We sell bathroom fittings to house builders and need a complete shower enclosure, with its tray, for the corner of a bathroom. The two room walls, the trap and the shower fittings are not part of the order.

1. Plan: 1,200 x 800 mm, with the entry on a 1,200 mm side. The other open side is closed.
2. The trap is already in the floor, 305 mm from the end wall and 400 mm from the back wall. It has a male G 1 1/2 tail. The floor must drain to it.
3. Clear entry of at least 850 mm between everything that projects, and open at the top.
4. The entry must open both inward and outward, and reach no more than 600 mm into the room beyond the tray.
5. It closes by itself from 45 degrees, stays open when fully open, and needs at most 30 N at the handle.
6. Nothing to step over may be higher than 60 mm above the bathroom floor.
7. Clear sides at least 1,800 mm high above the tray, in safety glass to EN 12150. Spray stays inside.
8. Walls are tiled and seldom true: at least 30 mm of adjustment along the front and 20 mm along the side. Wall fixings use 6 mm plugs.
9. The floor carries a person of 150 kg and the drain cover a foot with 1,000 N. A fully open door takes 100 N at its handle, pushed further open, without lasting damage.
10. 30,000 openings in hot water, soap and limescale.
11. Two fitters carry it upstairs: no piece or factory-built unit over 25 kg.
12. 20,000 a year, at a factory cost of no more than 300 euros for the full kit.

# The design

**An 850 mm entry that stays out of the room**

The entry decides the layout. Two sliding doors on a 1,200 mm front uncover about half of it, well short of 850 mm. One hinged door is wide enough, but would reach about a metre into the room, and the limit is 600. So I use two leaves that meet in the middle, with pivots 1,058 mm apart. Each leaf is 529 mm long and swings 90 degrees both ways. The pivots stand 28 mm inside the tray's edge, so an open leaf reaches 501 mm beyond it.

Glass thickness follows from the 25 kg limit. The fixed side pane is 712 x 1,998 mm. In 8 mm glass it weighs 28 kg; in 6 mm it weighs 0.712 x 1.998 x 6 x 2.5 = 21.3 kg. All panes are therefore 6 mm. A door pane of 503 x 1,974 mm weighs 14.9 kg, and a finished leaf about 17 kg.

Tempered glass cannot be trimmed on site, so the aluminium takes up the walls' errors. A channel on each wall receives a sliding profile: a jamb on the front, a glazing profile on the side. The second jamb slides in the corner post. The front sets from 1,170 to 1,210 mm and the side from 770 to 798 mm.

**Closing without a spring**

A sprung double-acting hinge would close the doors, but it costs more, has steel to rust, and leaves the bottom seal dragging. I let the leaf's weight do the work. Each leaf turns on two 9.9 mm stainless pins. At the foot, two noses in an acetal follower lie in the valleys of a glass-filled nylon cam. Turning the leaf raises it 5 mm, and the bottom sweep, pressed 0.3 mm onto the threshold, is free after about 3 degrees. Near full swing the noses stand on rounded crests and the door rests there.

The ramp rises 5.2 mm per radian. With 167 N of leaf that is 0.87 N m, or 2 N at a handle 454 mm from the pivot; friction makes it about 3 N. The gap above the leaf is 7 mm, so 2 mm is spare. The follower overlaps the cam's hub by 11 mm when shut, so the leaf cannot be lifted off.

**A push on the open door**

Hard against its stop, the leaf is a long lever. The stile presses on a rubber buffer about 15 mm from the pivot line: 100 x 454 / 15 = 3.0 kN. The two pins share that less the push, about 1.5 kN each. On the top pin this acts 17 mm from the middle of its seat, which gives about 170 MPa in a 10 mm thick bracket, counting the head's cone as seat. The brackets are therefore 6061 aluminium, with a yield of 240 MPa, and not the softer 6063 of the profiles. The top pin itself bends at about 190 MPa, the yield of annealed 304, so it must be cold-drawn bar.

The same push twists the jamb with 45 N m, or 23 N mm per mm of height. At the widest setting the left jamb is only 12.5 mm deep in the corner post and bends the post's 41.6 mm deep side: 23 / 12.5 x 41.6 = 76 N mm per mm. In a 1.4 mm wall that is 230 MPa, above the 170 MPa yield. At 2 mm it is 114 MPa, so the post's channel gets 2 mm walls. The right jamb, 13.5 mm deep at the same setting, bends its wall channel with 23 / 13.5 x 38 = 65 N mm per mm. That is about 200 MPa at 1.4 mm and 97 MPa at 2 mm, so the wall channels get 2 mm walls too.

The post has no wall behind it. The fixed pane holds it along the side but not across. A bar over the entry to the end wall would be the stiffest brace, but the entry must be open at the top. I run a 15 mm square bar from the pane's top to the back wall, 11 degrees off the pane. The price is force: 50 N across the post's top becomes 50 / sin 11.4° = 250 N in the bar. The clamp at its end is therefore screwed to an arm of the post's stainless cap, and doesn't rely on its grip on the glass.

**Keeping water in**

The stile's round back turns in front of the jamb's hollow face, with a rubber wiper between. The free edges carry magnet strips in PVC sleeves on bellows. The free sleeves stand 0.6 mm apart, so either leaf can pass the other; shut, the magnets close the gap. A 10 mm threshold meets the sweeps, and a small block closes the gap under the magnetic seals. The frame's joints are siliconed from outside only, so water in the profiles drains to the tray.

**A tray two people can carry**

A cast stone-resin slab averaging only 20 mm weighs 0.96 x 20 x 1.8 = 35 kg. A 4 mm acrylic sheet, vacuum formed and bonded to a rigid foam core, weighs about 7 kg. With the trap in the floor the tray is 40 mm high. Its floor falls 14 mm to the drain, at 1.8 per cent on the long side and 8 per cent on the short one. The 3 mm stainless grate lies in a rebate and bears on its corners.

**Making 20,000 a year for the price**

- Profiles are extruded, sawn, drilled where they take screws, and bright anodised. The jambs' and stiles' end fittings screw into ports or press into the section, so those ends need no machining.
- Brackets, clamp and wall shoe are sawn from extrusions, so each starts as one plain section; only the top bracket's nose is milled. Die-cast zinc would need moulds and chrome plating.
- Cam, follower, bushes, channel caps, end supports, centre block and handle washers are injection moulded, the hard ones with draft. Seals and rubber strips are extruded and cut.
- Handles are stainless tube between solid legs, TIG welded and polished.
- Glass, waste, magnet strip, bumpers, labels, plugs and screws are bought. The panes are plain rectangles; only the doors have holes, two each.

**Order of assembly**

At the factory each door pane is bonded into its stile, gets its bearings, seals and label, and is caught between the brackets of its jamb. Tray, core and waste are joined too. On site the fitters connect and level the tray, then screw on the wall channels. The glazing profile, fixed pane and right door follow, then the corner post with the left door, then cap, clamp and brace. Only then do they align the leaves and lock the jambs, because the post's top gives a little under the left leaf. Threshold, handles, caps, grate and silicone come last.

**Check against the brief**

1. Plan: met, 1,200 x 800 mm.
2. Trap: met, position and thread match. The basin falls to the grate from all sides, but the grate's level rebate and the level 50 mm rim along the walls can hold a film of water; both need a slight fall.
3. Entry: met. It is 969 mm with the doors outward, where the handles' bumpers face each other, and 981 mm inward. Nothing crosses the top.
4. Both ways, 501 mm into the room: met. Fittings on the end wall must stay out of the right leaf's sweep, up to about 560 mm from the tray's front.
5. Closing from 45 degrees: to be tested with soap and limescale. The rounded crests leave 0.58 N m there, not 0.87; if a leaf stalls, they need less rounding. Staying open: to be tested with worn cams, as the crests are flat over only the last 5 degrees. Handle force: to be tested. I estimate 29 N with the magnets, and more if someone holds the other leaf. If that passes 30 N, the magnet strips must be weaker or shorter.
6. Step: met, 54.5 mm at the centre block, which leaves 5.5 mm for the bed under the tray.
7. Height: met, 1,990 mm at the doors. Glass: met, bought to the standard. Spray: to be tested.
8. Adjustment: met, 40 and 28 mm. 6 mm plugs: met.
9. Floor and grate: to be tested. One foot puts about 0.07 MPa on the foam. The 100 N push: to be tested. At the widest setting the post and the wall channels pass on average, with 114 and 97 MPa against 170, but I estimate up to 160 MPa locally in the post, and the left jamb may twist 16 to 18 degrees. The bracket seats and the wall plugs, at about 610 N each, also need a test. If post or jamb stays bent, its walls must be thicker. A person's full weight on an open leaf is more than the pivots bear, and someone who slips will grab it or fall against it. So a label on each door forbids leaning on it, and the instructions must repeat that and ask the builder for a grab rail on the back wall. The hazard stays open: the pivots must be stronger, or the buyer must agree to make the rail a condition, and neither is settled yet. How a leaf gives way under a fall must be tested.
10. 30,000 openings: to be tested, above all the cam's narrow crests.
11. Weight: met. The fixed pane is heaviest at 21.3 kg; a door unit is about 19 kg.
12. Cost: not costed. Before release the kit must be priced at 20,000 a year against the 300 euros. Thin stock glass, sawn extrusions and weight-driven closing serve it.

design.py (build123d, millimetres) builds the pieces and their assembly, and ends with product, the parts list, where each made piece names the folder of its shop programs. Part 1 of 2:

FILE: design.py
"""Corner shower enclosure: a fixed glass side and two rising saloon doors on a low tray."""
from math import atan2, degrees, hypot, radians, tan

from build123d import *


DRAFT = 1  # on mouldings
SLOPE = tan(radians(DRAFT))

# Tray
TRAY_L, TRAY_W, TRAY_H = 1200, 800, 40
TRAY_CORNER, TRAY_EDGE, TRAY_DRAFT = 12, 9, 3  # radii and draft of a formed sheet
RIM, STEP, BASIN_Z, STEP_R = 50, 12, 31, 12
DRAIN, DRAIN_Z = (895, TRAY_W / 2), 17
SHELL = 3.6  # a 4 mm sheet as formed
GRATE, GRATE_R, SLOT_W, SLOT_RINGS, SLOT_WEB, GRATE_EYE = 128, 7, 4, (19, 30, 41, 52), 28, 6
GRATE_T = 3
SUMP, SUMP_Z = GRATE + 6, DRAIN_Z - GRATE_T  # the rebate in which the grate lies
SUMP_FLARE, SUMP_CORNER, SUMP_EDGE, SUMP_FOOT = 3, 8, 7, 2
WELL_D, WELL_Z, WELL_FLARE, WELL_EDGE = 114.5, 10.5, 5, 13  # the round well under the grate
WASTE_D, WASTE_FLANGE, WASTE_T, WASTE_THREAD = 90, 113, 1.5, 88  # standard 90 mm shower waste
OUTLET_D, OUTLET_L = 47.8, 9  # G 1 1/2 inside thread for the trap's tail
WASTE_GASKET, WASTE_GASKET_FREE, NUT_H, NUT_FLATS = 2, 2.4, 4.5, 100
NUT_Z = WELL_Z - SHELL - WASTE_GASKET

# Frame; heights count from the tray's rim
HEIGHT, SETBACK, GLASS = 2000, 10, 6
PROFILE_W, CHANNEL_D, POST_D, POST_LEG = 36, 40, 43, 60
WALL, PLAY, BOND, EDGE_R = 1.4, 0.3, 0.15, 0.5  # wall, sliding play, silicone film, corner radius
INNER_W = PROFILE_W - 2 * (WALL + PLAY)
POST_WALL = 2  # heavier, also in the wall channels: these take the torque of a leaf at its stop
POST_EXTRA = POST_WALL - WALL
POST_W = PROFILE_W + 2 * POST_EXTRA
GROOVE_W, GROOVE_D, GLASS_GAP, NIB = 9, POST_LEG - PROFILE_W, 2, 0.6  # grooves for the fixed pane
GLAZING_D, GLAZING_OUT = 34, 14
GLAZING_GAP = 10  # behind the pane, which can sink 8 mm further in
DOOR_Y = SETBACK + PROFILE_W / 2
FIXED_X = SETBACK + WALL + GLASS / 2
FIXED_FROM = SETBACK + POST_LEG - GROOVE_D + GLASS_GAP
FIXED_TO = TRAY_W - CHANNEL_D - GLAZING_OUT + GROOVE_D - GLAZING_GAP
FIXED_H = HEIGHT - GLASS_GAP
WALL_Z, WALL_HOLE = (190, 730, 1270, 1810), 4.5
PLUG_D, PLUG_L = 6, 40  # wall plug for a 6 mm hole
CAP_T, CAP_PLUG, CAP_PLUG_H, POST_CAP_T, POST_CAP_R = 2, 5.4, 5, 3, 1.5
POST_PORTS, PORT_STEM = ((6, 10), (6, -10)), 4  # for the screws of the post's cap
SILL_W, SILL_H, SILL_R, SILL_OUT, SUPPORT_L, SPIGOT_L = 18, 10, 4, 3, 20, 8
BLOCK_L, BLOCK_W, BLOCK_H, BLOCK_RIDGE = 45, SILL_W - 2 * SILL_R, 4.5, (44, 4)  # on the threshold, under the meeting seals

# Door; x counts from its pivot toward the free edge
LEFT_X, RIGHT_X = 78, 1136
LEAF = (RIGHT_X - LEFT_X) / 2
STILE_R, STILE_FRONT = 12, 24
STILE_BOND, PANE_FROM = 0.5, STILE_R + 1  # structural adhesive on each face of the pane, and behind its edge
SWING, BUFFER_T, BUFFER_Y, BUFFER_CROWN = 90, 2.5, 12.8, 2  # the stile's flank meets a rubber buffer
JAMB_LIP, JAMB_D, JAMB_R, WEB_T = STILE_R + BUFFER_T, 33, STILE_R + 4, 2
JAMB_BACK = JAMB_LIP + JAMB_D
BARB_NECK, BARB_W, BARB_L, WIPER_FOLD = 2, 3.6, 2, (-14, -7)  # the foot of wiper and buffer
JAMB_WEB = JAMB_R + WALL + BARB_L + PLAY
SMALL, SMALL_PILOT, SMALL_CLEAR, SMALL_HEAD = 3.5, 2.7, 3.8, 8.2  # ST3.5 tapping screws, ISO 15065 countersink
LARGE, LARGE_PILOT, LARGE_CLEAR, LARGE_HEAD = 4.2, 3.3, 4.5, 9.4  # ST4.2 tapping screws, ISO 15065 countersink
STILE_PORTS = [(17, side * (GLASS / 2 + STILE_BOND + WALL + SMALL_PILOT / 2)) for side in (1, -1)]
JAMB_PORTS = [(-JAMB_WEB - WEB_T - LARGE_PILOT / 2, side * 10.5) for side in (1, -1)]
LIP_T, LIP_PRESS = 0.8, 0.7  # soft lips, and how far each is bent by what it seals on
# Pivot brackets, glass clamp and wall shoe are cut from extrusions
BRACKET_T, TOP_BACK, NOSE_R, NECK_R, PLATE_T = 10, 44, 11.5, 6, 3  # the two brackets, and the plates on the stile's ends
PIN_D, PIN_L, PIN_SEAT, PIN_KNURL, PIN_HEAD = 9.9, 32, 10, 10.08, 13
BORE_R, SLEEVE_D, SLEEVE_L, RIB_T, CRUSH, RUN = STILE_R - WALL, 15, 18, 2, 0.05, 0.3  # in the stile's bore; running play
CAM_PLATE, HUB_R, HUB_H, HUB_PLAY = 2, 9, 12, 0.25
PEG_D, PEG_HOLE, PEG_L, PEGS = 3.9, 4, 4, ((15, 7), (15, -7))
CAM_IN, CAM_H, RAMP, BLEND = 5.3, 6, 55, 30  # the teeth: inner radius, height; degrees of rise, and of rounding at the crest
LIFT, SPARE = 5, 2
FOLLOWER_Z = BRACKET_T + CAM_PLATE + CAM_H - LIFT
BELL_H, BELL_LID, NOSE_HOLLOW = HUB_H + CAM_H, 2, (6.8, 8.4)  # the follower, which covers the cam
DOOR_Z = FOLLOWER_Z + PLATE_T
DOOR_H = HEIGHT - BRACKET_T - LIFT - SPARE - PLATE_T - DOOR_Z
PANE_H = HEIGHT - BRACKET_T - DOOR_Z  # the pane stands out of the stile's top, so its length is free to vary
JAMB_H = HEIGHT - 2 * BRACKET_T
# The jambs slide in their channels for a front of 1170 to 1210 mm; glazing profile and pane, for a side of 770 to 798 mm.
# The fitter drills the pilot holes of the locking screws where the profiles end up; here they are drilled at one setting
LOCK_X, LOCK_Z = 31, [HEIGHT / 2 + side * 850 for side in (-1, 1)]
CHANNEL_LOCK, POST_LOCK = TRAY_L - RIGHT_X - LOCK_X, LEFT_X - SETBACK - LOCK_X

# Seals
SEAL_W, SEAL_GRIP, SEAL_T, JAW_GAP, JAW_BITE = 23, 10, 1, 0.4, 0.3
MAGNET_W, MAGNET_T, SOFT_T, FOLD = 7, 3, 0.5, 3  # the strip; the wall of sleeve, bellows and fins; the bellows' fold
MEETING_GAP = 0.6  # between the free sleeves, so that the leaves pass each other; shut, the magnets close it
MAGNET_X = -MEETING_GAP / 2 - SOFT_T - MAGNET_T / 2
GLASS_EDGE = LEAF - SEAL_W + SEAL_GRIP
SEAL_Z = SILL_H + BLOCK_H + 0.5
SEAL_H = DOOR_Z + PANE_H - SEAL_Z
SWEEP_FROM, FIN_PITCH, FIN_LEAN, FIN_PRESS, LIP_OUT = STILE_FRONT + 0.5, 3, 3.5, 0.3, 10
SWEEP_L = LEAF - SEAL_W - SWEEP_FROM
GASKET_D, GASKET_T, GASKET_FINS = 12, 1.4, (4.5, 8, 11.5)
SUPPORT_X = STILE_FRONT + BOND
SILL_FROM = LEFT_X + SUPPORT_X + SUPPORT_L
SILL_L = 2 * (LEAF - SUPPORT_X - SUPPORT_L)

# Handles
HANDLE_X, HANDLE_Z, HANDLE_L, HANDLE_W = LEAF - 75, 995, 220, 15
LEG_H, LEG_L, GRIP_T = 20, 34, 10
GRIP_WALL, GRIP_R, VENT_D, VENT_Z = 1, 1.2, 3, 27  # the tube vents through each leg into its screw hole
HANDLE_SCREW, HANDLE_SCREW_L, HANDLE_CLEAR, HANDLE_HEAD = 5, 50, 5.5, 11.2
LEG_THREAD, LEG_TAP_DRILL, LEG_DRILL = 11, 4.2, 29
GLASS_HOLE, COLLAR_D, WASHER_D, WASHER_FREE, WASHER_T = 10, 8, 14, 1.8, 1.5  # thickness free and squeezed
BUMPER_D, BUMPER_TIP, BUMPER_H, BUMPER_Z = 12, 10.1, 6, 80  # on the inner grips, against fixed pane and wall
GRIP_L = HANDLE_L - 2 * LEG_H
LEG_Z = [HANDLE_Z + side * (HANDLE_L - LEG_H) / 2 for side in (-1, 1)]
LABEL_W, LABEL_H, LABEL_T, LABEL_R, LABEL_Z = 60, 40, 0.2, 3, HANDLE_Z + 160  # above each outer handle

# Brace
BAR, BAR_END, BAR_Z, LUG_T = 15, 8, 8, 3.5
FORK_GAP = BAR + PLAY
FORK_TOP = BAR_Z + FORK_GAP + LUG_T
FORK_SCREW, FORK_CLEAR, FORK_HEAD = 4, 4.5, 9
CLAMP_Y, CLAMP_L, CLAMP_DROP = 74, 28, 20
CLAMP_OUT, CLAMP_IN, CLAMP_LEG, CLAMP_PIN = 9.5, 14, 6, 5  # from the middle of the pane; the tapped leg; the bar's screw
PAD_L, PAD_W, PAD_R, PAD_DROP, PAD_FREE, PAD_T, PRESSER_T = 24, 14, 2, 11, 2, 1.75, 2
GRUB_D, GRUB_L, GRUB_Y = 4, 6, (8, 20)
ARM_W, ARM_L, TIE_Y = GROOVE_W + 2 * WALL, CLAMP_Y + CLAMP_L - SETBACK, (7, 21)  # the post cap's arm, screwed to the clamp
TIE_X = SETBACK + ARM_W / 2
TIES = [(ARM_W / 2, CLAMP_Y + y - DOOR_Y) for y in TIE_Y]
SHOE_X, SHOE_L, SHOE_D, SHOE_BACK, SHOE_PIN, SHOE_SCREWS, SHOE_MITRE = 160, 70, 25, 3.5, 17, 48, 45  # wall shoe
BAR_FROM = (FIXED_X + CLAMP_PIN, CLAMP_Y + CLAMP_L / 2)
BAR_TO = (SHOE_X, TRAY_W - SHOE_PIN)
BAR_SPAN = hypot(BAR_TO[0] - BAR_FROM[0], BAR_TO[1] - BAR_FROM[1])
BAR_ANGLE = degrees(atan2(BAR_TO[0] - BAR_FROM[0], BAR_TO[1] - BAR_FROM[1]))

FROM_LEFT = (Align.MIN, Align.CENTER)
FROM_RIGHT = (Align.MAX, Align.CENTER)
FROM_BELOW = (Align.CENTER, Align.MIN)
STANDING = (Align.CENTER, Align.CENTER, Align.MIN)
HANGING = (Align.CENTER, Align.CENTER, Align.MAX)


def level(edges, z):
    """The edges that lie flat at this height."""
    return edges.filter_by(Plane.XY).filter_by_position(Axis.Z, z - 0.01, z + 0.01)


# ---- Tray

def tray_solid(t):
    """All that lies t or more under the tray's surface."""
    middle, basin, sump = (TRAY_L / 2, TRAY_W / 2), Vector(TRAY_L - 2 * RIM, TRAY_W - 2 * RIM), Vector(SUMP, SUMP)
    step_out = t * tan(atan2(TRAY_H - BASIN_Z, STEP) / 2)
    sump_out = t * tan(atan2(DRAIN_Z - SUMP_Z, SUMP_FLARE) / 2)
    levels = [  # centre, size, corner radius, how far outside these, height, edge radius
        (middle, basin, 2 * STEP, step_out, TRAY_H, STEP_R - t),
        (middle, basin, 2 * STEP, step_out - STEP, BASIN_Z, STEP_R + t),
        (DRAIN, sump, SUMP_CORNER, sump_out + SUMP_FLARE, DRAIN_Z, SUMP_EDGE - t),
        (DRAIN, sump, SUMP_CORNER, sump_out, SUMP_Z, SUMP_FOOT + t)]
    with BuildPart() as tray:
        with BuildSketch(), Locations(middle):
            RectangleRounded(TRAY_L - 2 * t, TRAY_W - 2 * t, TRAY_CORNER - t)
        extrude(amount=TRAY_H - t, taper=TRAY_DRAFT)
        fillet(tray.edges().group_by(Axis.Z)[-1], TRAY_EDGE - t)
        for centre, size, corner, out, z, _ in levels:
            with BuildSketch(Plane.XY.offset(z - t)), Locations(centre):
                RectangleRounded(size.X + 2 * out, size.Y + 2 * out, corner + out)
        loft(ruled=True, mode=Mode.SUBTRACT)
        for *_, z, radius in levels:
            inside = tray.edges().filter_by_position(Axis.X, RIM / 2, TRAY_L - RIM / 2).filter_by_position(Axis.Y, RIM / 2, TRAY_W - RIM / 2)
            fillet(level(inside, z - t), radius)
        well = WELL_D / 2 + t * tan(atan2(SUMP_Z - WELL_Z, WELL_FLARE) / 2)
        with Locations((*DRAIN, WELL_Z - t)):
            Cone(well, well + WELL_FLARE, SUMP_Z - WELL_Z, align=STANDING, mode=Mode.SUBTRACT)
        for z, radius in ((SUMP_Z, WELL_EDGE - t), (WELL_Z, SUMP_FOOT + t)):
            fillet(level(tray.edges(), z - t).filter_by(GeomType.CIRCLE).sort_by(SortBy.RADIUS)[-1], radius)
    return tray.part


def make_tray():
    with BuildPart() as tray:
        add(tray_solid(0))
        add(tray_solid(SHELL), mode=Mode.SUBTRACT)
        with Locations(DRAIN):
            Hole(WASTE_D / 2)
    return tray.part


def make_tray_core():
    """Rigid foam that carries the shell's floor"""
    with BuildPart() as core:
        add(tray_solid(SHELL))
        with Locations(DRAIN):  # room for the waste's nut; it widens toward the mould's upper half
            Cone(WELL_D / 2 + 1.5, WELL_D / 2 + 2, WELL_Z, align=STANDING, mode=Mode.SUBTRACT)
    return core.part


def make_waste():
    """A flanged funnel with a threaded body; the trap screws into its outlet from below"""
    body, flange, top = WASTE_THREAD / 2, WASTE_FLANGE / 2, WELL_Z + WASTE_T
    with BuildPart() as waste:
        with BuildSketch(Plane.XZ):
            Polygon((OUTLET_D / 2, 0), (body, 0), (body, WELL_Z), (flange, WELL_Z), (flange, top), (body, top), (OUTLET_D / 2, OUTLET_L), align=None)
        revolve(axis=Axis.Z)
    return waste.part


def make_waste_gasket():
    with BuildPart() as ring:
        Cylinder(WASTE_FLANGE / 2, WASTE_GASKET_FREE, align=STANDING)
        Hole(WASTE_D / 2)
    return ring.part


def make_waste_nut():
    """It clamps the shell between the gasket and the waste's flange"""
    with BuildPart() as nut:
        Cylinder(WASTE_FLANGE / 2, WASTE_T, align=HANGING)
        with BuildSketch():
            RegularPolygon(NUT_FLATS / 2, 8, major_radius=False)
        extrude(amount=-NUT_H)
        Hole(WASTE_THREAD / 2)
    return nut.part


def grate_slots():
    """The ends of each slot; they form concentric squares."""
    return [[Vector(end * (ring - SLOT_WEB / 2), ring).rotate(Axis.Z, turn) for end in (-1, 1)]
            for ring in SLOT_RINGS for turn in (0, 90, 180, 270)]


def make_grate():
    with BuildPart() as grate:
        with BuildSketch():
            RectangleRounded(GRATE, GRATE, GRATE_R)
            Circle(GRATE_EYE / 2, mode=Mode.SUBTRACT)
            for start, end in grate_slots():
                SlotCenterPoint((start + end) / 2, end, SLOT_W, mode=Mode.SUBTRACT)
        extrude(amount=GRATE_T)
    return grate.part


# ---- Extruded frame

def add_ports(places, pilot, mouths):
    """Open screw ports in the sketch at hand; each mouth looks along its angle."""
    for place, mouth in zip(places, mouths):
        with Locations(Location(place, mouth)):
            Circle(pilot / 2 + WALL)
            Circle(pilot / 2, mode=Mode.SUBTRACT)
            Rectangle(pilot / 2 + WALL, pilot / 2, align=FROM_LEFT, mode=Mode.SUBTRACT)


def add_lock_holes(x, y, diameter, z0=0):
    """Holes for the locking screws through the one wall whose outside lies at y."""
    with Locations(*[Plane((x, y, z - z0), z_dir=(0, y, 0)) for z in LOCK_Z]):
        Cylinder(diameter / 2, POST_WALL, align=HANGING, mode=Mode.SUBTRACT)


def channel_section():
    with BuildSketch() as section:
        Rectangle(CHANNEL_D, POST_W, align=FROM_LEFT)
        with Locations((POST_WALL, 0)):
            Rectangle(CHANNEL_D, POST_W - 2 * POST_WALL, align=FROM_LEFT, mode=Mode.SUBTRACT)
        fillet(section.vertices(), EDGE_R)
    return section.sketch


def make_wall_channel():
    with BuildPart() as channel:
        extrude(channel_section(), HEIGHT)
        with Locations(*[Plane.YZ.shift_origin((0, 0, z)) for z in WALL_Z]):
            Hole(WALL_HOLE / 2)
        add_lock_holes(CHANNEL_LOCK, -POST_W / 2, SMALL_CLEAR)
    return channel.part


def pane_groove(depth=GROOVE_D):
    """The groove for the fixed pane, from its mouth at the pane's inner face; a nib keeps the gasket in."""
    gap = GROOVE_W - GLASS
    with BuildSketch() as groove:
        Polygon((-GLASS, 1), (-GLASS, -depth), (gap, -depth), (gap, -WALL), (gap - NIB, -WALL), (gap - NIB, 1), align=None)
    return groove.sketch


def round_corners(section):
    """Every corner of the sketch at hand but those of a nib."""
    short = section.edges().filter_by(lambda edge: edge.length < 2 * EDGE_R)
    fillet([v for v in section.vertices() if v not in short.vertices()], EDGE_R)


def post_outline(leg, extra=0):
    with BuildSketch() as outline, Locations((-extra, 0)):
        Rectangle(POST_D + extra, PROFILE_W + 2 * extra, align=FROM_LEFT)
        with Locations((0, -PROFILE_W / 2)):
            Rectangle(ARM_W + extra, leg, align=Align.MIN)
    return outline.sketch


def post_section():
    with BuildSketch() as section:
        add(post_outline(POST_LEG, POST_EXTRA))
        with Locations((WALL, 0)):
            Rectangle(POST_D, PROFILE_W - 2 * WALL, align=FROM_LEFT, mode=Mode.SUBTRACT)
        with Locations((WALL + GLASS, POST_LEG - PROFILE_W / 2)):
            add(pane_groove(GROOVE_D - POST_EXTRA), mode=Mode.SUBTRACT)
        with Locations(*POST_PORTS):
            Rectangle(POST_PORTS[0][0], PORT_STEM, align=FROM_RIGHT)
        round_corners(section)
        add_ports(POST_PORTS, SMALL_PILOT, (0, 0))
    return section.sketch


def make_corner_post():
    with BuildPart() as post:
        extrude(post_section(), HEIGHT)
        add_lock_holes(POST_LOCK, POST_W / 2, SMALL_CLEAR)
    return post.part


def glazing_section():
    front = CHANNEL_D + GLAZING_OUT
    with BuildSketch() as section:
        with Locations((front, 0)):
            Rectangle(GLAZING_D, INNER_W, align=FROM_RIGHT)
        with Locations((front - WALL, -GROOVE_W / 2 - WALL / 2)):
            Rectangle(GLAZING_D - 2 * WALL, INNER_W - GROOVE_W - 3 * WALL, align=FROM_RIGHT, mode=Mode.SUBTRACT)
        with Locations((front - GROOVE_D - WALL, 0)):
            Rectangle(GLAZING_D - GROOVE_D - 2 * WALL, INNER_W - 2 * WALL, align=FROM_RIGHT, mode=Mode.SUBTRACT)
        with Locations(Location((front, INNER_W / 2 - WALL - GLASS), -90)):
            add(pane_groove(), mode=Mode.SUBTRACT)
        round_corners(section)
    return section.sketch


def make_glazing_profile():
    with BuildPart() as profile:
        extrude(glazing_section(), HEIGHT)
        add_lock_holes(CHANNEL_LOCK, -INNER_W / 2, SMALL_PILOT)
    return profile.part


def jamb_section():
    with BuildSketch() as section:
        with Locations((-JAMB_LIP, 0)):
            Rectangle(JAMB_D, INNER_W, align=FROM_RIGHT)
        Circle(JAMB_R, mode=Mode.SUBTRACT)
        for x, y in ((-JAMB_R, 0), (-JAMB_LIP, BUFFER_Y), (-JAMB_LIP, -BUFFER_Y)):  # slots for the wiper and the two buffers
            with Locations((x - WALL, y)):
                Rectangle(2 * WALL, BARB_NECK + PLAY, align=FROM_LEFT, mode=Mode.SUBTRACT)
                Rectangle(BARB_L + PLAY, BARB_W + 2 * PLAY, align=FROM_RIGHT, mode=Mode.SUBTRACT)
        offset(amount=-WALL, mode=Mode.SUBTRACT)
        with Locations((-JAMB_WEB, 0)):
            Rectangle(WEB_T, INNER_W, align=FROM_RIGHT)
            for side in (1, -1):  # the ports stand in the corners, which lead their pull into the side walls
                with Locations((0, side * (JAMB_PORTS[0][1] + INNER_W / 2) / 2)):
                    Rectangle(WEB_T + LARGE_PILOT / 2, INNER_W / 2 - JAMB_PORTS[0][1], align=FROM_RIGHT)
                with Locations((0, side * BUFFER_Y)):
                    Rectangle(JAMB_R - JAMB_LIP, 2 * (INNER_W / 2 - BUFFER_Y), align=FROM_LEFT)
        add_ports(JAMB_PORTS, LARGE_PILOT, (180, 180))
        fillet(section.vertices().filter_by(lambda v: abs(v.Y) > INNER_W / 2 - 0.01), EDGE_R)
    return section.sketch


def make_jamb():
    with BuildPart() as jamb:
        extrude(jamb_section(), JAMB_H)
        add_lock_holes(-LOCK_X, INNER_W / 2, SMALL_PILOT, BRACKET_T)
    return jamb.part


def stile_outline():
    with BuildSketch() as outline:
        Circle(STILE_R)
        Rectangle(STILE_FRONT, 2 * STILE_R, align=FROM_LEFT)
        fillet(outline.vertices().group_by(Axis.X)[-1], 2)
    return outline.sketch


def grooved_outline():
    with BuildSketch() as outline:
        add(stile_outline())
        with Locations((STILE_R, 0)):
            Rectangle(STILE_FRONT, GLASS + 2 * STILE_BOND, align=FROM_LEFT, mode=Mode.SUBTRACT)
    return outline.sketch


def stile_section():
    """A tube for follower and bush, with the glass groove and two screw ports in front of it."""
    with BuildSketch() as section:
        add(grooved_outline())
        offset(amount=-WALL, mode=Mode.SUBTRACT)
        with Locations((STILE_FRONT, 0)), GridLocations(0, GLASS + 2 * STILE_BOND, 1, 2):  # lips that centre the pane and key its adhesive
            Rectangle(WALL, 2 * (STILE_BOND - BOND), align=FROM_RIGHT)
        Circle(STILE_R)
        Circle(BORE_R, mode=Mode.SUBTRACT)
        fillet(section.vertices().filter_by(lambda v: abs(hypot(v.X, v.Y) - STILE_R) < 0.01 and 1 < v.X < STILE_R - 0.1), EDGE_R)
        add_ports(STILE_PORTS, SMALL_PILOT, (90, -90))
    return section.sketch


def make_stile():
    with BuildPart() as stile:
        extrude(stile_section(), DOOR_H)
    return stile.part


def threshold_section():
    with BuildSketch() as section:
        RectangleRounded(SILL_W, 2 * SILL_H, SILL_R)
        offset(amount=-WALL, mode=Mode.SUBTRACT)
        Rectangle(SILL_W, SILL_H, align=FROM_BELOW, mode=Mode.INTERSECT)
    return section.sketch

def make_threshold():
    with BuildPart() as threshold:
        extrude(threshold_section(), SILL_L)
    return threshold.part

def support_solid(t):
    """All that lies t or more inside the end support; its spigot lies in the threshold."""
    with BuildPart() as solid:
        for length, inset in ((SUPPORT_L, t), (SUPPORT_L + SPIGOT_L, t + WALL + PLAY)):
            with BuildSketch(), Locations((t, 0)):
                Rectangle(length - 2 * t, SILL_W - 2 * inset, align=FROM_LEFT)
            extrude(amount=SILL_H - inset, taper=DRAFT)
            fillet(level(solid.edges(), SILL_H - inset).filter_by(Axis.X), SILL_R - inset)
    return solid.part


def make_end_support():
    with BuildPart() as support:
        add(support_solid(0))
        add(support_solid(WALL), mode=Mode.SUBTRACT)
    return support.part


def block_solid(t):
    """All that lies t or more inside the centre block."""
    length, width = BLOCK_RIDGE
    with BuildPart() as solid:
        with BuildSketch():
            Rectangle(BLOCK_L - 2 * t, BLOCK_W - 3 * t)
        with BuildSketch(Plane.XY.offset(BLOCK_H - t)), Locations((0, (width - BLOCK_W) / 2 + 1 + t / 2)):
            Rectangle(length - t, width - t)
        loft()
    return solid.part


def make_centre_block():
    """It fills the gap between the two sweeps, and its slope sends what runs down the seals back into the tray."""
    with BuildPart() as block:
        add(block_solid(0))
        add(block_solid(WALL), mode=Mode.SUBTRACT)
    return block.part


def make_channel_cap():
    """A lid with a hollow plug that sits in the back of a channel."""
    with BuildPart() as lid:
        with BuildSketch():
            RectangleRounded(CHANNEL_D + GLAZING_OUT, POST_W, EDGE_R, align=FROM_LEFT)
        extrude(amount=CAP_T, taper=DRAFT)
        with BuildSketch(), Locations((POST_WALL + PLAY, 0)):
            RectangleRounded(CAP_PLUG, INNER_W, 2, align=FROM_LEFT)
        extrude(amount=-CAP_PLUG_H, taper=DRAFT)
        with BuildSketch(Plane.XY.offset(-CAP_PLUG_H)), Locations((POST_WALL + PLAY + CAP_PLUG / 2, 0)):
            RectangleRounded(CAP_PLUG - 2.4, INNER_W - 2.4, 0.8)
        extrude(amount=CAP_PLUG_H, taper=DRAFT, mode=Mode.SUBTRACT)
    return lid.part


def make_post_cap():
    """A plate screwed onto the post; its arm runs under the glass clamp and takes the brace's pull along the pane."""
    with BuildPart() as plate:
        with BuildSketch() as outline:
            add(post_outline(ARM_L))
            fillet(outline.vertices(), POST_CAP_R)
        extrude(amount=POST_CAP_T)
        with Locations(*[(x, y, POST_CAP_T) for x, y in POST_PORTS]):
            CounterSinkHole(SMALL_CLEAR / 2, SMALL_HEAD / 2, POST_CAP_T, 90)
        with Locations(*[Plane((x, y, 0), z_dir=(0, 0, -1)) for x, y in TIES]):
            CounterSinkHole(FORK_CLEAR / 2, FORK_HEAD / 2, POST_CAP_T, 90)
    return plate.part


# ---- Pivots

def add_bracket_holes():
    """The heads of the pin and of the two screws into the jamb sink into the bracket at hand."""
    with Locations((0, 0, BRACKET_T)):
        CounterSinkHole(PIN_SEAT / 2, PIN_HEAD / 2, BRACKET_T, 90)
        with Locations(*JAMB_PORTS):
            CounterSinkHole(LARGE_CLEAR / 2, LARGE_HEAD / 2, BRACKET_T, 90)


def bracket_section():
    with BuildSketch() as section:
        RectangleRounded(INNER_W, BRACKET_T, EDGE_R, align=FROM_BELOW)
    return section.sketch


def make_bottom_bracket():
    with BuildPart() as bracket:
        extrude(Plane.YZ.offset(-JAMB_BACK) * bracket_section(), JAMB_BACK + STILE_FRONT)
        add_bracket_holes()
        with Locations(*PEGS):
            Hole(PEG_HOLE / 2)
    return bracket.part


def make_top_bracket():
    """Its nose is narrow and round, so that the pane's top corner swings past it."""
    with BuildPart() as bracket:
        extrude(Plane.YZ.offset(-TOP_BACK) * bracket_section(), TOP_BACK + NOSE_R)
        with BuildSketch():
            with Locations((-JAMB_LIP, 0)), GridLocations(0, 2 * (NOSE_R + NECK_R), 1, 2):
                SlotOverall(2 * JAMB_LIP, 2 * NECK_R, align=FROM_LEFT)
            Rectangle(NOSE_R, INNER_W, align=FROM_LEFT)
            Circle(NOSE_R, mode=Mode.SUBTRACT)
        extrude(amount=BRACKET_T, mode=Mode.SUBTRACT)
        add_bracket_holes()
    return bracket.part


def pin_profile():
    """Radius and z from the head's face: a countersunk head, a knurled seat and the journal."""
    return [(0, -PIN_L), (PIN_D / 2 - 0.8, -PIN_L), (PIN_D / 2, 0.8 - PIN_L), (PIN_D / 2, -BRACKET_T), (PIN_KNURL / 2, 0.3 - BRACKET_T),
            (PIN_KNURL / 2, (PIN_KNURL - PIN_HEAD) / 2), (PIN_HEAD / 2, 0), (0, 0)]


def make_pivot_pin():
    with BuildPart() as pin:
        with BuildSketch(Plane.XZ):
            Polygon(*pin_profile(), align=None)
        revolve(axis=Axis.Z)
    return pin.part


def tooth_height(angle):
    """So many degrees from a tooth's middle: a short flat, a parabola that rounds the crest, then a helical flank."""
    past = max(abs(angle) - (90 - RAMP - BLEND) / 2, 0)
    return CAM_H - LIFT / RAMP * (past ** 2 / (2 * BLEND) if past < BLEND else past - BLEND / 2)


def cam_teeth(inner, outer):
    """Two teeth that stand on the y axis; each touches its mate along a whole radius."""
    lean = 1.2 * CAM_H * SLOPE
    with BuildPart() as ramp:
        for angle in range(-85, 90, 5):
            with BuildSketch(Plane.YZ.rotated((0, 0, angle))), Locations((inner - 1, -1)):
                Rectangle(outer - inner + 2, tooth_height(angle) + 1, align=Align.MIN)
        loft()
    with BuildPart() as tooth:
        with BuildSketch(Plane.XZ):
            Polygon((inner, 0), (outer, 0), (outer - lean, 2 * CAM_H), (inner + lean, 2 * CAM_H), align=None)
        revolve(axis=Axis.Z)
        add(ramp.part, mode=Mode.INTERSECT)
    return [tooth.part, Rot(Z=180) * tooth.part]


def make_cam():
    """A hub on the bottom pin, on which the follower turns; the teeth stand on top, and two pegs key it to the bracket."""
    height, hub_top, bore = CAM_PLATE + HUB_H, HUB_R - HUB_H * SLOPE / 2, (PIN_D + RUN) / 2
    with BuildPart() as cam:
        with BuildSketch():  # round in front, so that the sweep passes close by
            add(stile_outline())
            Circle(STILE_FRONT - PLAY, mode=Mode.INTERSECT)
        extrude(amount=CAM_PLATE)
        with Locations((0, 0, CAM_PLATE)):
            Cone(HUB_R, hub_top, HUB_H, align=STANDING)
        Cone(bore + height * SLOPE / 2, bore, height, align=STANDING, mode=Mode.SUBTRACT)
        with Locations((0, 0, height)):
            add(cam_teeth(CAM_IN, hub_top - 0.05))
        with Locations(*PEGS):
            Cone(PEG_D / 2 - PEG_L * SLOPE, PEG_D / 2, PEG_L, align=HANGING)
    return cam.part


def make_top_bush():
    """A sleeve for the top pin, pressed into the stile's bore on eight crush ribs; its plate is slotted for the pane."""
    bore, height = (PIN_D + RUN) / 2, PLATE_T + SLEEVE_L
    with BuildPart() as bush:
        extrude(grooved_outline(), PLATE_T)
        with Locations((0, 0, PLATE_T)):
            Cone(SLEEVE_D / 2, SLEEVE_D / 2 - SLEEVE_L * SLOPE / 2, SLEEVE_L, align=STANDING)
        for angle in range(0, 180, 45):
            with BuildSketch(Plane.XY.offset(PLATE_T)):
                Rectangle(2 * BORE_R + CRUSH, RIB_T, rotation=angle)
            extrude(amount=SLEEVE_L - 1, taper=DRAFT / 2)
        Cone(bore, bore + height * SLOPE / 2, height, align=STANDING, mode=Mode.SUBTRACT)
    return bush.part


def nose_hollows():
    """They core the follower's noses out from above."""
    return [Location((0, 0, BELL_H + BELL_LID), (180, 0, 90)) * tooth for tooth in cam_teeth(*NOSE_HOLLOW)]


def make_follower():
    """A bell screwed into the stile's end: its skirt runs on the cam's hub, and two noses under its lid lie in the cam's valleys."""
    bore, plug, lean, top = HUB_R + HUB_PLAY, BORE_R - BOND, 0.6 * SLOPE, BELL_H + BELL_LID
    with BuildPart() as follower:
        extrude(stile_outline(), PLATE_T)
        with Locations(*[Plane((x, y, 0), z_dir=(0, 0, -1)) for x, y in STILE_PORTS]):
            CounterSinkHole(SMALL_CLEAR / 2, SMALL_HEAD / 2, PLATE_T, 90)
        Hole(bore)
        with BuildSketch(Plane.XZ):
            Polygon((bore, 0), (plug, 0), (plug, PLATE_T), (plug - (top - PLATE_T) * lean, top), (CAM_IN, top), (CAM_IN, BELL_H),
                    (bore - BELL_H * lean, BELL_H), align=None)
        revolve(axis=Axis.Z)
        with Locations(Location((0, 0, BELL_H), (180, 0, 90))):
            add(cam_teeth(CAM_IN, bore + 0.5))
        add(nose_hollows(), mode=Mode.SUBTRACT)
    return follower.part


# ---- Glass and seals

def make_fixed_pane():
    with BuildPart() as pane:
        Box(GLASS, FIXED_TO - FIXED_FROM, FIXED_H, align=(Align.CENTER, Align.MIN, Align.MIN))
    return pane.part


def make_door_pane():
    with BuildPart() as pane:
        with BuildSketch(Plane.XZ):
            with Locations((PANE_FROM, DOOR_Z)):
                Rectangle(GLASS_EDGE - PANE_FROM, PANE_H, align=Align.MIN)
            with Locations(*[(HANDLE_X, z) for z in LEG_Z]):
                Circle(GLASS_HOLE / 2, mode=Mode.SUBTRACT)
        extrude(amount=GLASS / 2, both=True)
    return pane.part


def lip(root, tip, thickness=LIP_T):
    """A thin lip between two centres; it seals by bending, with little force."""
    return SlotCenterPoint((Vector(root) + Vector(tip)) / 2, tip, thickness)


def add_barb(x, y):
    """An arrow foot in the sketch at hand, which snaps into a slot of the jamb whose mouth lies at x, y."""
    with Locations(Location((x - WALL, y), 90)):
        Trapezoid(BARB_W, BARB_L, 60, align=FROM_BELOW)
    with Locations((x - WALL, y)):
        Rectangle(WALL + 0.5, BARB_NECK, align=FROM_LEFT)


def buffer_section():
    """A soft rib on the jamb's lip, which stops the open leaf over the stile's whole length."""
    edge = INNER_W / 2
    with BuildSketch() as section:
        Polygon((-JAMB_LIP, BUFFER_Y - BARB_W / 2), (-STILE_R, edge - BUFFER_CROWN), (-STILE_R, edge), (-JAMB_LIP, edge), align=None)
        fillet(section.vertices().group_by(Axis.X)[-1], EDGE_R)
        add_barb(-JAMB_LIP, BUFFER_Y)
    return section.sketch


def make_buffer():
    with BuildPart() as strip:
        extrude(buffer_section(), JAMB_H)
    return strip.part


def wiper_section():
    """A folded lip whose tip lies straight behind the pivot, so that the stile bends it equally all through the swing.

    It lies long and flat on the stile, so that friction cannot wedge it against the jamb.
    """
    with BuildSketch() as section:
        add_barb(-JAMB_R, 0)
        lip((LIP_T / 2 - JAMB_R, 0), WIPER_FOLD)
        lip(WIPER_FOLD, (LIP_PRESS - STILE_R - LIP_T / 2, 0))
    return section.sketch


def make_wiper():
    with BuildPart() as wiper:
        extrude(wiper_section(), JAMB_H)
    return wiper.part


def gasket_section():
    """A finned strip between the fixed pane, at x = 0, and the wall of its groove."""
    gap = GROOVE_W - GLASS
    back = gap - GASKET_T
    with BuildSketch() as section:
        Polygon((back, 0), (back, -GASKET_D), (gap - NIB, -GASKET_D), (gap, 2 - GASKET_D), (gap, -WALL), (gap - NIB, -WALL),
                (gap - NIB, 0), (gap + WALL, 0), (gap + WALL, 1), (0, 2.5), (0, 0), align=None)
        for depth in GASKET_FINS:
            lip((back + LIP_T / 2, -depth), (LIP_T / 2 - LIP_PRESS, 2.5 - depth))
    return section.sketch


def make_gasket():
    with BuildPart() as gasket:
        extrude(gasket_section(), HEIGHT)
    return gasket.part


def clip_section():
    """Two jaws on a glass edge, which lies at the origin; the glass runs along +y."""
    mouth = GLASS + 2 * JAW_GAP
    with BuildSketch() as section:
        with Locations((0, -SEAL_T)):
            Rectangle(mouth + 2 * SEAL_T, SEAL_GRIP + SEAL_T, align=FROM_BELOW)
        Rectangle(mouth, SEAL_GRIP, align=FROM_BELOW, mode=Mode.SUBTRACT)
        with Locations((0, SEAL_GRIP - 1)), GridLocations(mouth, 0, 2, 1):  # a bead at each tip springs the jaw open
            Circle(JAW_GAP + JAW_BITE)
    return section.sketch


def seal_section():
    """Clip, bellows and a flat-faced magnet sleeve, which butts on its mate from either side; the two doors meet at the origin."""
    back, front = SEAL_GRIP + SEAL_T - SEAL_W, MAGNET_X - MAGNET_T / 2 - PLAY - SOFT_T / 2
    with BuildSketch() as section:
        with Locations((MAGNET_X - PLAY / 2, 0)):  # the strip lies against the sleeve's face
            RectangleRounded(MAGNET_T + PLAY + 2 * SOFT_T, MAGNET_W + PLAY + 2 * SOFT_T, 0.8)
            Rectangle(MAGNET_T + PLAY, MAGNET_W + PLAY, mode=Mode.SUBTRACT)
        for side in (1, -1):
            fold = ((back + front) / 2, side * (MAGNET_W / 2 + FOLD))
            for x in (back - SOFT_T / 2, front):
                lip((x, side * (MAGNET_W / 2 - SOFT_T)), fold, SOFT_T)
        with Locations(Location((SEAL_GRIP - SEAL_W, 0), 90)):
            add(clip_section())
    return section.sketch


def make_magnetic_seal():
    with BuildPart() as seal:
        extrude(seal_section(), SEAL_H)
    return seal.part


def make_magnet_strip():
    with BuildPart() as strip, Locations((MAGNET_X, 0)):
        Box(MAGNET_T, MAGNET_W, SEAL_H, align=STANDING)
    return strip.part


def sweep_section():
    """A clip with two fins and a drip lip on the inside; the fitter slides it down the glass until the fins wipe the threshold."""
    side = GLASS / 2 + JAW_GAP + SEAL_T
    with BuildSketch() as section:
        add(clip_section())
        for x in (1 - FIN_PITCH, 1):
            lip((x, -SEAL_T), (x - FIN_LEAN, SILL_H - DOOR_Z - FIN_PRESS + SOFT_T / 2), SOFT_T)
        Polygon((side, SEAL_GRIP - 2), (side + 0.6, SEAL_GRIP - 2), (LIP_OUT - 1, 0), (LIP_OUT, 0.5), (side + 0.8, SEAL_GRIP), (side, SEAL_GRIP), align=None)
    return section.sketch


def make_sweep():
    with BuildPart() as strip:
        extrude(sweep_section(), SWEEP_L)
    return strip.part


# ---- Handles: a tube between two solid legs, TIG welded and ground flush

def make_grip():
    with BuildPart() as grip:
        with BuildSketch():
            RectangleRounded(HANDLE_W, GRIP_T, GRIP_R)
            offset(amount=-GRIP_WALL, mode=Mode.SUBTRACT)
        extrude(amount=GRIP_L / 2, both=True)
    return grip.part


def add_vent():
    with Locations(Plane((0, LEG_H / 2, VENT_Z), z_dir=(0, 1, 0))):
        Cylinder(VENT_D / 2, LEG_H / 2, align=HANGING, mode=Mode.SUBTRACT)


def make_outer_leg():
    with BuildPart() as leg:
        Box(HANDLE_W, LEG_H, LEG_L, align=STANDING)
        Cylinder(HANDLE_SCREW / 2, LEG_THREAD, align=STANDING, mode=Mode.SUBTRACT)
        Cylinder(LEG_TAP_DRILL / 2, LEG_DRILL, align=STANDING, mode=Mode.SUBTRACT)
        add_vent()
    return leg.part


def make_inner_leg():
    with BuildPart() as leg:
        Box(HANDLE_W, LEG_H, LEG_L, align=STANDING)
        with Locations((0, 0, LEG_L)):
            CounterSinkHole(HANDLE_CLEAR / 2, HANDLE_HEAD / 2, LEG_L, 90)
        add_vent()
    return leg.part


def make_handle_washer():
    """A soft flange that seals under the leg, and a collar that keeps the screw off the glass"""
    with BuildPart() as washer:
        Cylinder(WASHER_D / 2, WASHER_FREE, align=STANDING)
        Cylinder(COLLAR_D / 2, GLASS / 2 - 0.5, align=HANGING)
        Hole(HANDLE_CLEAR / 2)
    return washer.part


def make_bumper():
    with BuildPart() as bumper:
        Cone(BUMPER_TIP / 2, BUMPER_D / 2, BUMPER_H, align=HANGING)
    return bumper.part


def make_label():
    """It forbids leaning on the door; it sticks on the outside of the glass, away from the spray."""
    with BuildPart() as label:
        with BuildSketch():
            RectangleRounded(LABEL_W, LABEL_H, LABEL_R)
        extrude(amount=LABEL_T)
    return label.part


# ---- Brace: a bar that swivels in two forks; their y is up, from the top of the frame

def clamp_section():
    """A saddle that sits on the post cap's arm and grips the pane, under a fork that opens toward the shower."""
    with BuildSketch() as section:
        with Locations((-CLAMP_IN, -CLAMP_DROP)):
            Rectangle(CLAMP_IN + CLAMP_OUT, CLAMP_DROP + FORK_TOP, align=Align.MIN)
        with Locations((CLAMP_LEG - CLAMP_IN, -CLAMP_DROP)):
            Rectangle(CLAMP_IN - CLAMP_LEG + GLASS / 2 + PAD_T, CLAMP_DROP + POST_CAP_T, align=Align.MIN, mode=Mode.SUBTRACT)
        with Locations((GLASS / 2 + PAD_T, BAR_Z + FORK_GAP / 2)):
            Rectangle(2 * CLAMP_IN, FORK_GAP, align=FROM_RIGHT, mode=Mode.SUBTRACT)
        fillet(section.vertices(), EDGE_R)
    return section.sketch


def make_glass_clamp():
    with BuildPart() as clamp:
        extrude(clamp_section(), CLAMP_L)
        with Locations(Plane((-CLAMP_PIN, FORK_TOP, CLAMP_L / 2), z_dir=(0, 1, 0))):
            CounterSinkHole(FORK_CLEAR / 2, FORK_HEAD / 2, LUG_T, 90)
        with Locations(*[Plane((0, -PAD_DROP, z), z_dir=(-1, 0, 0)) for z in GRUB_Y]):
            Cylinder(GRUB_D / 2, CLAMP_IN, align=STANDING, mode=Mode.SUBTRACT)
        with Locations(*[Plane((FIXED_X - TIE_X, 0, z), z_dir=(0, 1, 0)) for z in TIE_Y]):
            Cylinder(FORK_SCREW / 2, BAR_Z, align=STANDING, mode=Mode.SUBTRACT)
    return clamp.part


def pad(thickness):
    with BuildPart() as plate:
        with BuildSketch():
            RectangleRounded(PAD_L, PAD_W, PAD_R)
        extrude(amount=thickness)
    return plate.part


def make_clamp_pad():
    return pad(PAD_FREE)


def make_pressure_plate():
    """It spreads the grub screws' force over the inner pad"""
    return pad(PRESSER_T)


def shoe_section():
    with BuildSketch() as section:
        with Locations((BAR_Z + FORK_GAP / 2, 0)):
            Rectangle(FORK_GAP + 2 * LUG_T, SHOE_D, align=FROM_BELOW)
            with Locations((0, SHOE_BACK)):
                Rectangle(FORK_GAP, SHOE_D, align=FROM_BELOW, mode=Mode.SUBTRACT)
        fillet(section.vertices(), EDGE_R)
    return section.sketch


def make_wall_shoe():
    """A short channel with mitred ends; its back lies on the wall."""
    with BuildPart() as shoe:
        extrude(Plane.YZ * shoe_section(), SHOE_L / 2, both=True)
        with BuildSketch(Plane.XZ):
            Trapezoid(SHOE_L, SHOE_D, 90 - SHOE_MITRE, align=FROM_BELOW)
        extrude(amount=-FORK_TOP, mode=Mode.INTERSECT)
        with Locations((0, BAR_Z + FORK_GAP / 2)), GridLocations(SHOE_SCREWS, 0, 2, 1):
            Hole(WALL_HOLE / 2)
        with Locations(Plane((0, FORK_TOP, SHOE_PIN), z_dir=(0, 1, 0))):
            CounterSinkHole(FORK_CLEAR / 2, FORK_HEAD / 2, LUG_T, 90)
    return shoe.part


def make_brace_bar():
    """Tapped at both ends; each screw draws it tight against the upper lug of its fork."""
    with BuildPart() as bar:
        with BuildSketch(Plane.XY.offset(-BAR_END)):
            RectangleRounded(BAR, BAR, EDGE_R)
        extrude(amount=BAR_SPAN + 2 * BAR_END)
        with Locations(*[Plane((0, 0, z), z_dir=(0, 1, 0)) for z in (0, BAR_SPAN)]):
            Hole(FORK_SCREW / 2)
    return bar.part


# ---- Bought fasteners

def screw(d, length, head, socket=None):
    """head: its outline from the shank to the top, as (radius, z). A tapping screw has a point and a cross recess."""
    tip_r, tip_l = (0.4 * d, 0.1 * d) if socket else (0.1 * d, 0.8 * d)
    top = head[-1][1]
    with BuildPart() as part:
        with BuildSketch(Plane.XZ):
            Polygon((0, -length), (tip_r, -length), (d / 2, tip_l - length), *head, (0, top), align=None)
        revolve(axis=Axis.Z)
        with BuildSketch(Plane.XY.offset(top)):
            if socket:
                RegularPolygon(socket / 2, 6, major_radius=False)
            else:
                Rectangle(d, d / 4)
                Rectangle(d / 4, d)
        extrude(amount=-0.4 * d, mode=Mode.SUBTRACT)
    return part.part


def make_stile_screw():
    return screw(SMALL, 19, [(SMALL / 2, (SMALL - SMALL_HEAD) / 2), (SMALL_HEAD / 2, 0)])

def make_bracket_screw():
    return screw(LARGE, 25, [(LARGE / 2, (LARGE - LARGE_HEAD) / 2), (LARGE_HEAD / 2, 0)])


def make_lock_screw():
    return screw(SMALL, 9.5, [(SMALL / 2, 0), (3.3, 0), (3.3, 1.7), (2.25, 2.9)])


def make_wall_screw():
    return screw(4.2, 38, [(2.1, 0), (4, 0), (4, 2), (2.6, 3.5)])


def make_handle_screw():
    return screw(HANDLE_SCREW, HANDLE_SCREW_L, [(2.5, -3.1), (5.6, 0)], socket=3)


def make_brace_screw():
    return screw(FORK_SCREW, 16, [(2, -2.48), (4.48, 0)], socket=2.5)


def make_cap_screw():
    return make_stile_screw()

def make_tie_screw():
    return screw(FORK_SCREW, 8, [(2, -2.48), (4.48, 0)], socket=2.5)


def make_grub_screw():
    return screw(GRUB_D, GRUB_L, [(GRUB_D / 2, 0)], socket=2)


def make_wall_plug():
    with BuildPart() as plug:
        Cylinder(PLUG_D / 2, PLUG_L, align=HANGING)
        Hole(1.6)
    return plug.part


if __name__ == "__main__":
    def facing(at, z_dir, x_dir=None):
        return Plane(origin=at, x_dir=x_dir, z_dir=z_dir).location

    flip, down = Rot(X=180), (0, 0, -1)
    top = TRAY_H + HEIGHT
    doors = [Pos(LEFT_X, DOOR_Y, TRAY_H), Pos(RIGHT_X, DOOR_Y, TRAY_H) * Rot(Z=180)]
    post = Pos(SETBACK, DOOR_Y, TRAY_H)
    back_x = SETBACK + INNER_W / 2
    side_wall = Pos(TRAY_L, DOOR_Y, TRAY_H) * Rot(Z=180)
    back_wall = facing((back_x, TRAY_W, top), down, (0, -1, 0))
    clamp = facing((FIXED_X, CLAMP_Y, top), (0, 1, 0), (-1, 0, 0))
    shoe = facing((SHOE_X, TRAY_W, top), (0, -1, 0), (1, 0, 0))
    bar = Pos(*BAR_FROM, top + FORK_TOP - LUG_T - BAR / 2) * Rot(Z=-BAR_ANGLE) * Rot(X=-90)
    # On each wall hole: its place on the wall's face, and the thickness of what the screw holds
    wall_holes = [(wall * facing((0, 0, z), (1, 0, 0)), POST_WALL) for wall in (side_wall, back_wall) for z in WALL_Z]
    wall_holes += [(shoe * Pos(side * SHOE_SCREWS / 2, BAR_Z + FORK_GAP / 2), SHOE_BACK) for side in (-1, 1)]
    lock_walls = [(post, POST_LOCK, POST_W / 2), *[(wall, CHANNEL_LOCK, -POST_W / 2) for wall in (side_wall, back_wall)]]
    locks = [frame * facing((x, y, z), (0, y, 0)) for frame, x, y in lock_walls for z in LOCK_Z]
    jamb_ends = [flip, Pos(Z=HEIGHT)]
    post_top = post * Pos(Z=HEIGHT)

    def on_pane(side, out, y=CLAMP_L / 2):
        """In the glass clamp, outside (-1) or inside (1), so far off the fixed pane."""
        return facing((FIXED_X + side * (GLASS / 2 + out), CLAMP_Y + y, top - PAD_DROP), (side, 0, 0), (0, 1, 0))

    handle_xs = (LEFT_X + HANDLE_X, RIGHT_X - HANDLE_X)

    def on_glass(side, out):
        """At each handle hole, outside (-1) or inside (1), so far off the glass; y looks along the grip."""
        return [facing((x, DOOR_Y + side * (GLASS / 2 + out), TRAY_H + z), (0, side, 0), (side * end, 0, 0))
                for x in handle_xs for end, z in zip((-1, 1), LEG_Z)]

    grip_y = GLASS / 2 + WASHER_T + LEG_L - GRIP_T / 2
    channel, jamb, stile, wiper, gasket = make_wall_channel(), make_jamb(), make_stile(), make_wiper(), make_gasket()
    pane, seal, magnet, sweep_strip = make_door_pane(), make_magnetic_seal(), make_magnet_strip(), make_sweep()
    bottom_bracket, top_bracket, bumper, clamp_pad = make_bottom_bracket(), make_top_bracket(), make_bumper(), make_clamp_pad()
    cam, follower, bush, buffer = make_cam(), make_follower(), make_top_bush(), make_buffer()
    grip, outer_leg, inner_leg, washer = make_grip(), make_outer_leg(), make_inner_leg(), make_handle_washer()
    support, channel_cap, pin, plug = make_end_support(), make_channel_cap(), make_pivot_pin(), make_wall_plug()
    stile_screw, bracket_screw, lock_screw, wall_screw = make_stile_screw(), make_bracket_screw(), make_lock_screw(), make_wall_screw()
    handle_screw, brace_screw, tie_screw, grub = make_handle_screw(), make_brace_screw(), make_tie_screw(), make_grub_screw()
    cap_screw, label = make_cap_screw(), make_label()

    assembly = Compound(children=[
        make_tray(),  # Tray-1
        make_tray_core(),  # Tray core-1
        Pos(*DRAIN) * make_waste(),  # Waste-1
        Pos(*DRAIN, NUT_Z) * make_waste_gasket(),  # Waste gasket-1
        Pos(*DRAIN, NUT_Z) * make_waste_nut(),  # Waste nut-1
        Pos(*DRAIN, SUMP_Z) * make_grate(),  # Grate-1
        *[wall * channel for wall in (side_wall, back_wall)],  # Wall channel
        *[place * plug for place, _ in wall_holes],  # Wall plug
        *[place * Pos(Z=held) * wall_screw for place, held in wall_holes],  # Wall screw
        back_wall * make_glazing_profile(),  # Glazing profile-1
        Pos(FIXED_X, FIXED_FROM, TRAY_H) * make_fixed_pane(),  # Fixed pane-1
        post * make_corner_post(),  # Corner post-1
        Pos(FIXED_X + GLASS / 2, SETBACK + POST_LEG, TRAY_H) * gasket,  # Gasket-1
        Pos(FIXED_X + GLASS / 2, TRAY_W - CHANNEL_D - GLAZING_OUT, top) * flip * gasket,  # Gasket-2
        *[place * lock_screw for place in locks],  # Lock screw
        doors[0] * Pos(Z=BRACKET_T) * jamb,  # Jamb-1
        doors[1] * Pos(Z=BRACKET_T + JAMB_H) * flip * jamb,  # Jamb-2
        *[door * Pos(Z=BRACKET_T) * wiper for door in doors],  # Wiper
        *[door * end * buffer for door in doors for end in (Pos(Z=BRACKET_T), Pos(Z=BRACKET_T + JAMB_H) * flip)],  # Buffer
        *[door * Pos(Z=BRACKET_T) * flip * bottom_bracket for door in doors],  # Bottom bracket
        *[door * Pos(Z=HEIGHT - BRACKET_T) * top_bracket for door in doors],  # Top bracket
        *[door * end * pin for door in doors for end in jamb_ends],  # Pivot pin
        *[door * end * Pos(port) * bracket_screw for door in doors for end in jamb_ends for port in JAMB_PORTS],  # Bracket screw
        *[door * Pos(Z=BRACKET_T) * cam for door in doors],  # Cam
        *[door * Pos(Z=FOLLOWER_Z) * follower for door in doors],  # Follower
        *[door * Pos(Z=DOOR_Z + DOOR_H + PLATE_T) * flip * bush for door in doors],  # Top bush
        *[door * Pos(*port, FOLLOWER_Z) * flip * stile_screw for door in doors for port in STILE_PORTS],  # Stile screw
        *[door * Pos(Z=DOOR_Z) * stile for door in doors],  # Stile
        *[door * pane for door in doors],  # Door pane
        *[door * Pos(LEAF, 0, SEAL_Z) * seal for door in doors],  # Magnetic seal
        *[door * Pos(LEAF, 0, SEAL_Z) * magnet for door in doors],  # Magnet strip
        *[Plane.YZ.location * Pos(DOOR_Y, TRAY_H + DOOR_Z, x) * sweep_strip for x in (LEFT_X + SWEEP_FROM, RIGHT_X - SWEEP_FROM - SWEEP_L)],  # Sweep
        *[Pos(x, DOOR_Y + side * grip_y, TRAY_H + HANDLE_Z) * Rot(Z=90 + side * 90) * grip for x in handle_xs for side in (-1, 1)],  # Grip
        *[place * outer_leg for place in on_glass(-1, WASHER_T)],  # Outer leg
        *[place * inner_leg for place in on_glass(1, WASHER_T)],  # Inner leg
        *[place * washer for place in on_glass(-1, 0) + on_glass(1, 0)],  # Handle washer
        *[place * handle_screw for place in on_glass(1, WASHER_T + LEG_L)],  # Handle screw
        *[facing((x, DOOR_Y + grip_y + GRIP_T / 2, TRAY_H + HANDLE_Z + end * BUMPER_Z), (0, -1, 0)) * bumper for x in handle_xs for end in (-1, 1)],  # Bumper
        *[facing((x, DOOR_Y - GLASS / 2, TRAY_H + LABEL_Z), (0, -1, 0), (1, 0, 0)) * label for x in handle_xs],  # Label
        Plane.YZ.location * Pos(DOOR_Y - SILL_OUT, TRAY_H, SILL_FROM) * make_threshold(),  # Threshold-1
        *[Pos(Y=-SILL_OUT) * door * Pos(SUPPORT_X) * support for door in doors],  # End support
        Pos(LEFT_X + LEAF, DOOR_Y - SILL_OUT, TRAY_H + SILL_H) * make_centre_block(),  # Centre block-1
        clamp * make_glass_clamp(),  # Glass clamp-1
        *[on_pane(side, 0) * clamp_pad for side in (-1, 1)],  # Clamp pad
        on_pane(1, PAD_T) * make_pressure_plate(),  # Pressure plate-1
        *[on_pane(1, PAD_T + PRESSER_T + GRUB_L, y) * grub for y in GRUB_Y],  # Grub screw
        shoe * make_wall_shoe(),  # Wall shoe-1
        bar * make_brace_bar(),  # Brace bar-1
        *[Pos(*end, top + FORK_TOP) * brace_screw for end in (BAR_FROM, BAR_TO)],  # Brace screw
        side_wall * Pos(Z=HEIGHT) * channel_cap,  # Channel cap-1
        Pos(back_x, TRAY_W, top) * Rot(Z=-90) * channel_cap,  # Channel cap-2
        post_top * make_post_cap(),  # Post cap-1
        *[post_top * Pos(*port, POST_CAP_T) * cap_screw for port in POST_PORTS],  # Cap screw
        *[post_top * Pos(tie) * flip * tie_screw for tie in TIES],  # Tie screw
    ])

    def copies(name, *numbers):
        return [f"{name}-{n}" for n in numbers]

    def made(name, material, finish, **more):
        return {name: {"folder": name.lower().replace(" ", "_"), "material": material, "finish": finish, **more}}

    def stainless(name, **more):
        return {"bought": name, "material": "stainless steel 304", "finish": "stainless steel", **more}

    def countersunk(d, length, pitch):
        return stainless(f"countersunk tapping screw ISO 7050 ST{d}x{length}", threads=[thread(True, d, -pitch, -d / 2, -length)])

    def tempered(size):
        return {"bought": f"tempered safety glass EN 12150, {size} x {GLASS}, polished edges", "material": "glass", "finish": "clear"}

    def thread(male, d, pitch, start, end):
        return {"male": male, "d": d, "pitch": pitch, "from": [0, 0, start], "to": [0, 0, end]}

    def waste_part(name, grams, *threads):
        return {"bought": name, "material": "ABS", "finish": "dark grey plastic", "grams": grams, "threads": threads}

    ALU, STRONG_ALU, STEEL = "aluminium 6063-T6", "aluminium 6061-T6", "stainless steel 304"
    pieces = {
        **made("Tray", "acrylic", "white plastic"),
        **made("Tray core", "foam", "#e0d8b0 plastic"),  # rigid polyurethane foam, 100 kg/m3
        **made("Grate", STEEL, "stainless steel"),
        **made("Wall channel", ALU, "polished aluminium"),
        **made("Glazing profile", ALU, "polished aluminium"),
        **made("Corner post", ALU, "polished aluminium"),
        **made("Jamb", ALU, "polished aluminium"),
        **made("Stile", ALU, "polished aluminium"),
        **made("Threshold", ALU, "polished aluminium"),
        **made("Brace bar", ALU, "polished aluminium"),
        **made("Bottom bracket", STRONG_ALU, "polished aluminium"),
        **made("Top bracket", STRONG_ALU, "polished aluminium"),
        **made("Pivot pin", STEEL, "stainless steel"),
        **made("Pressure plate", STEEL, "stainless steel"),
        **made("Glass clamp", STRONG_ALU, "polished aluminium"),
        **made("Wall shoe", ALU, "polished aluminium"),

        **made("Cam", "PA6-GF30", "light grey plastic"),
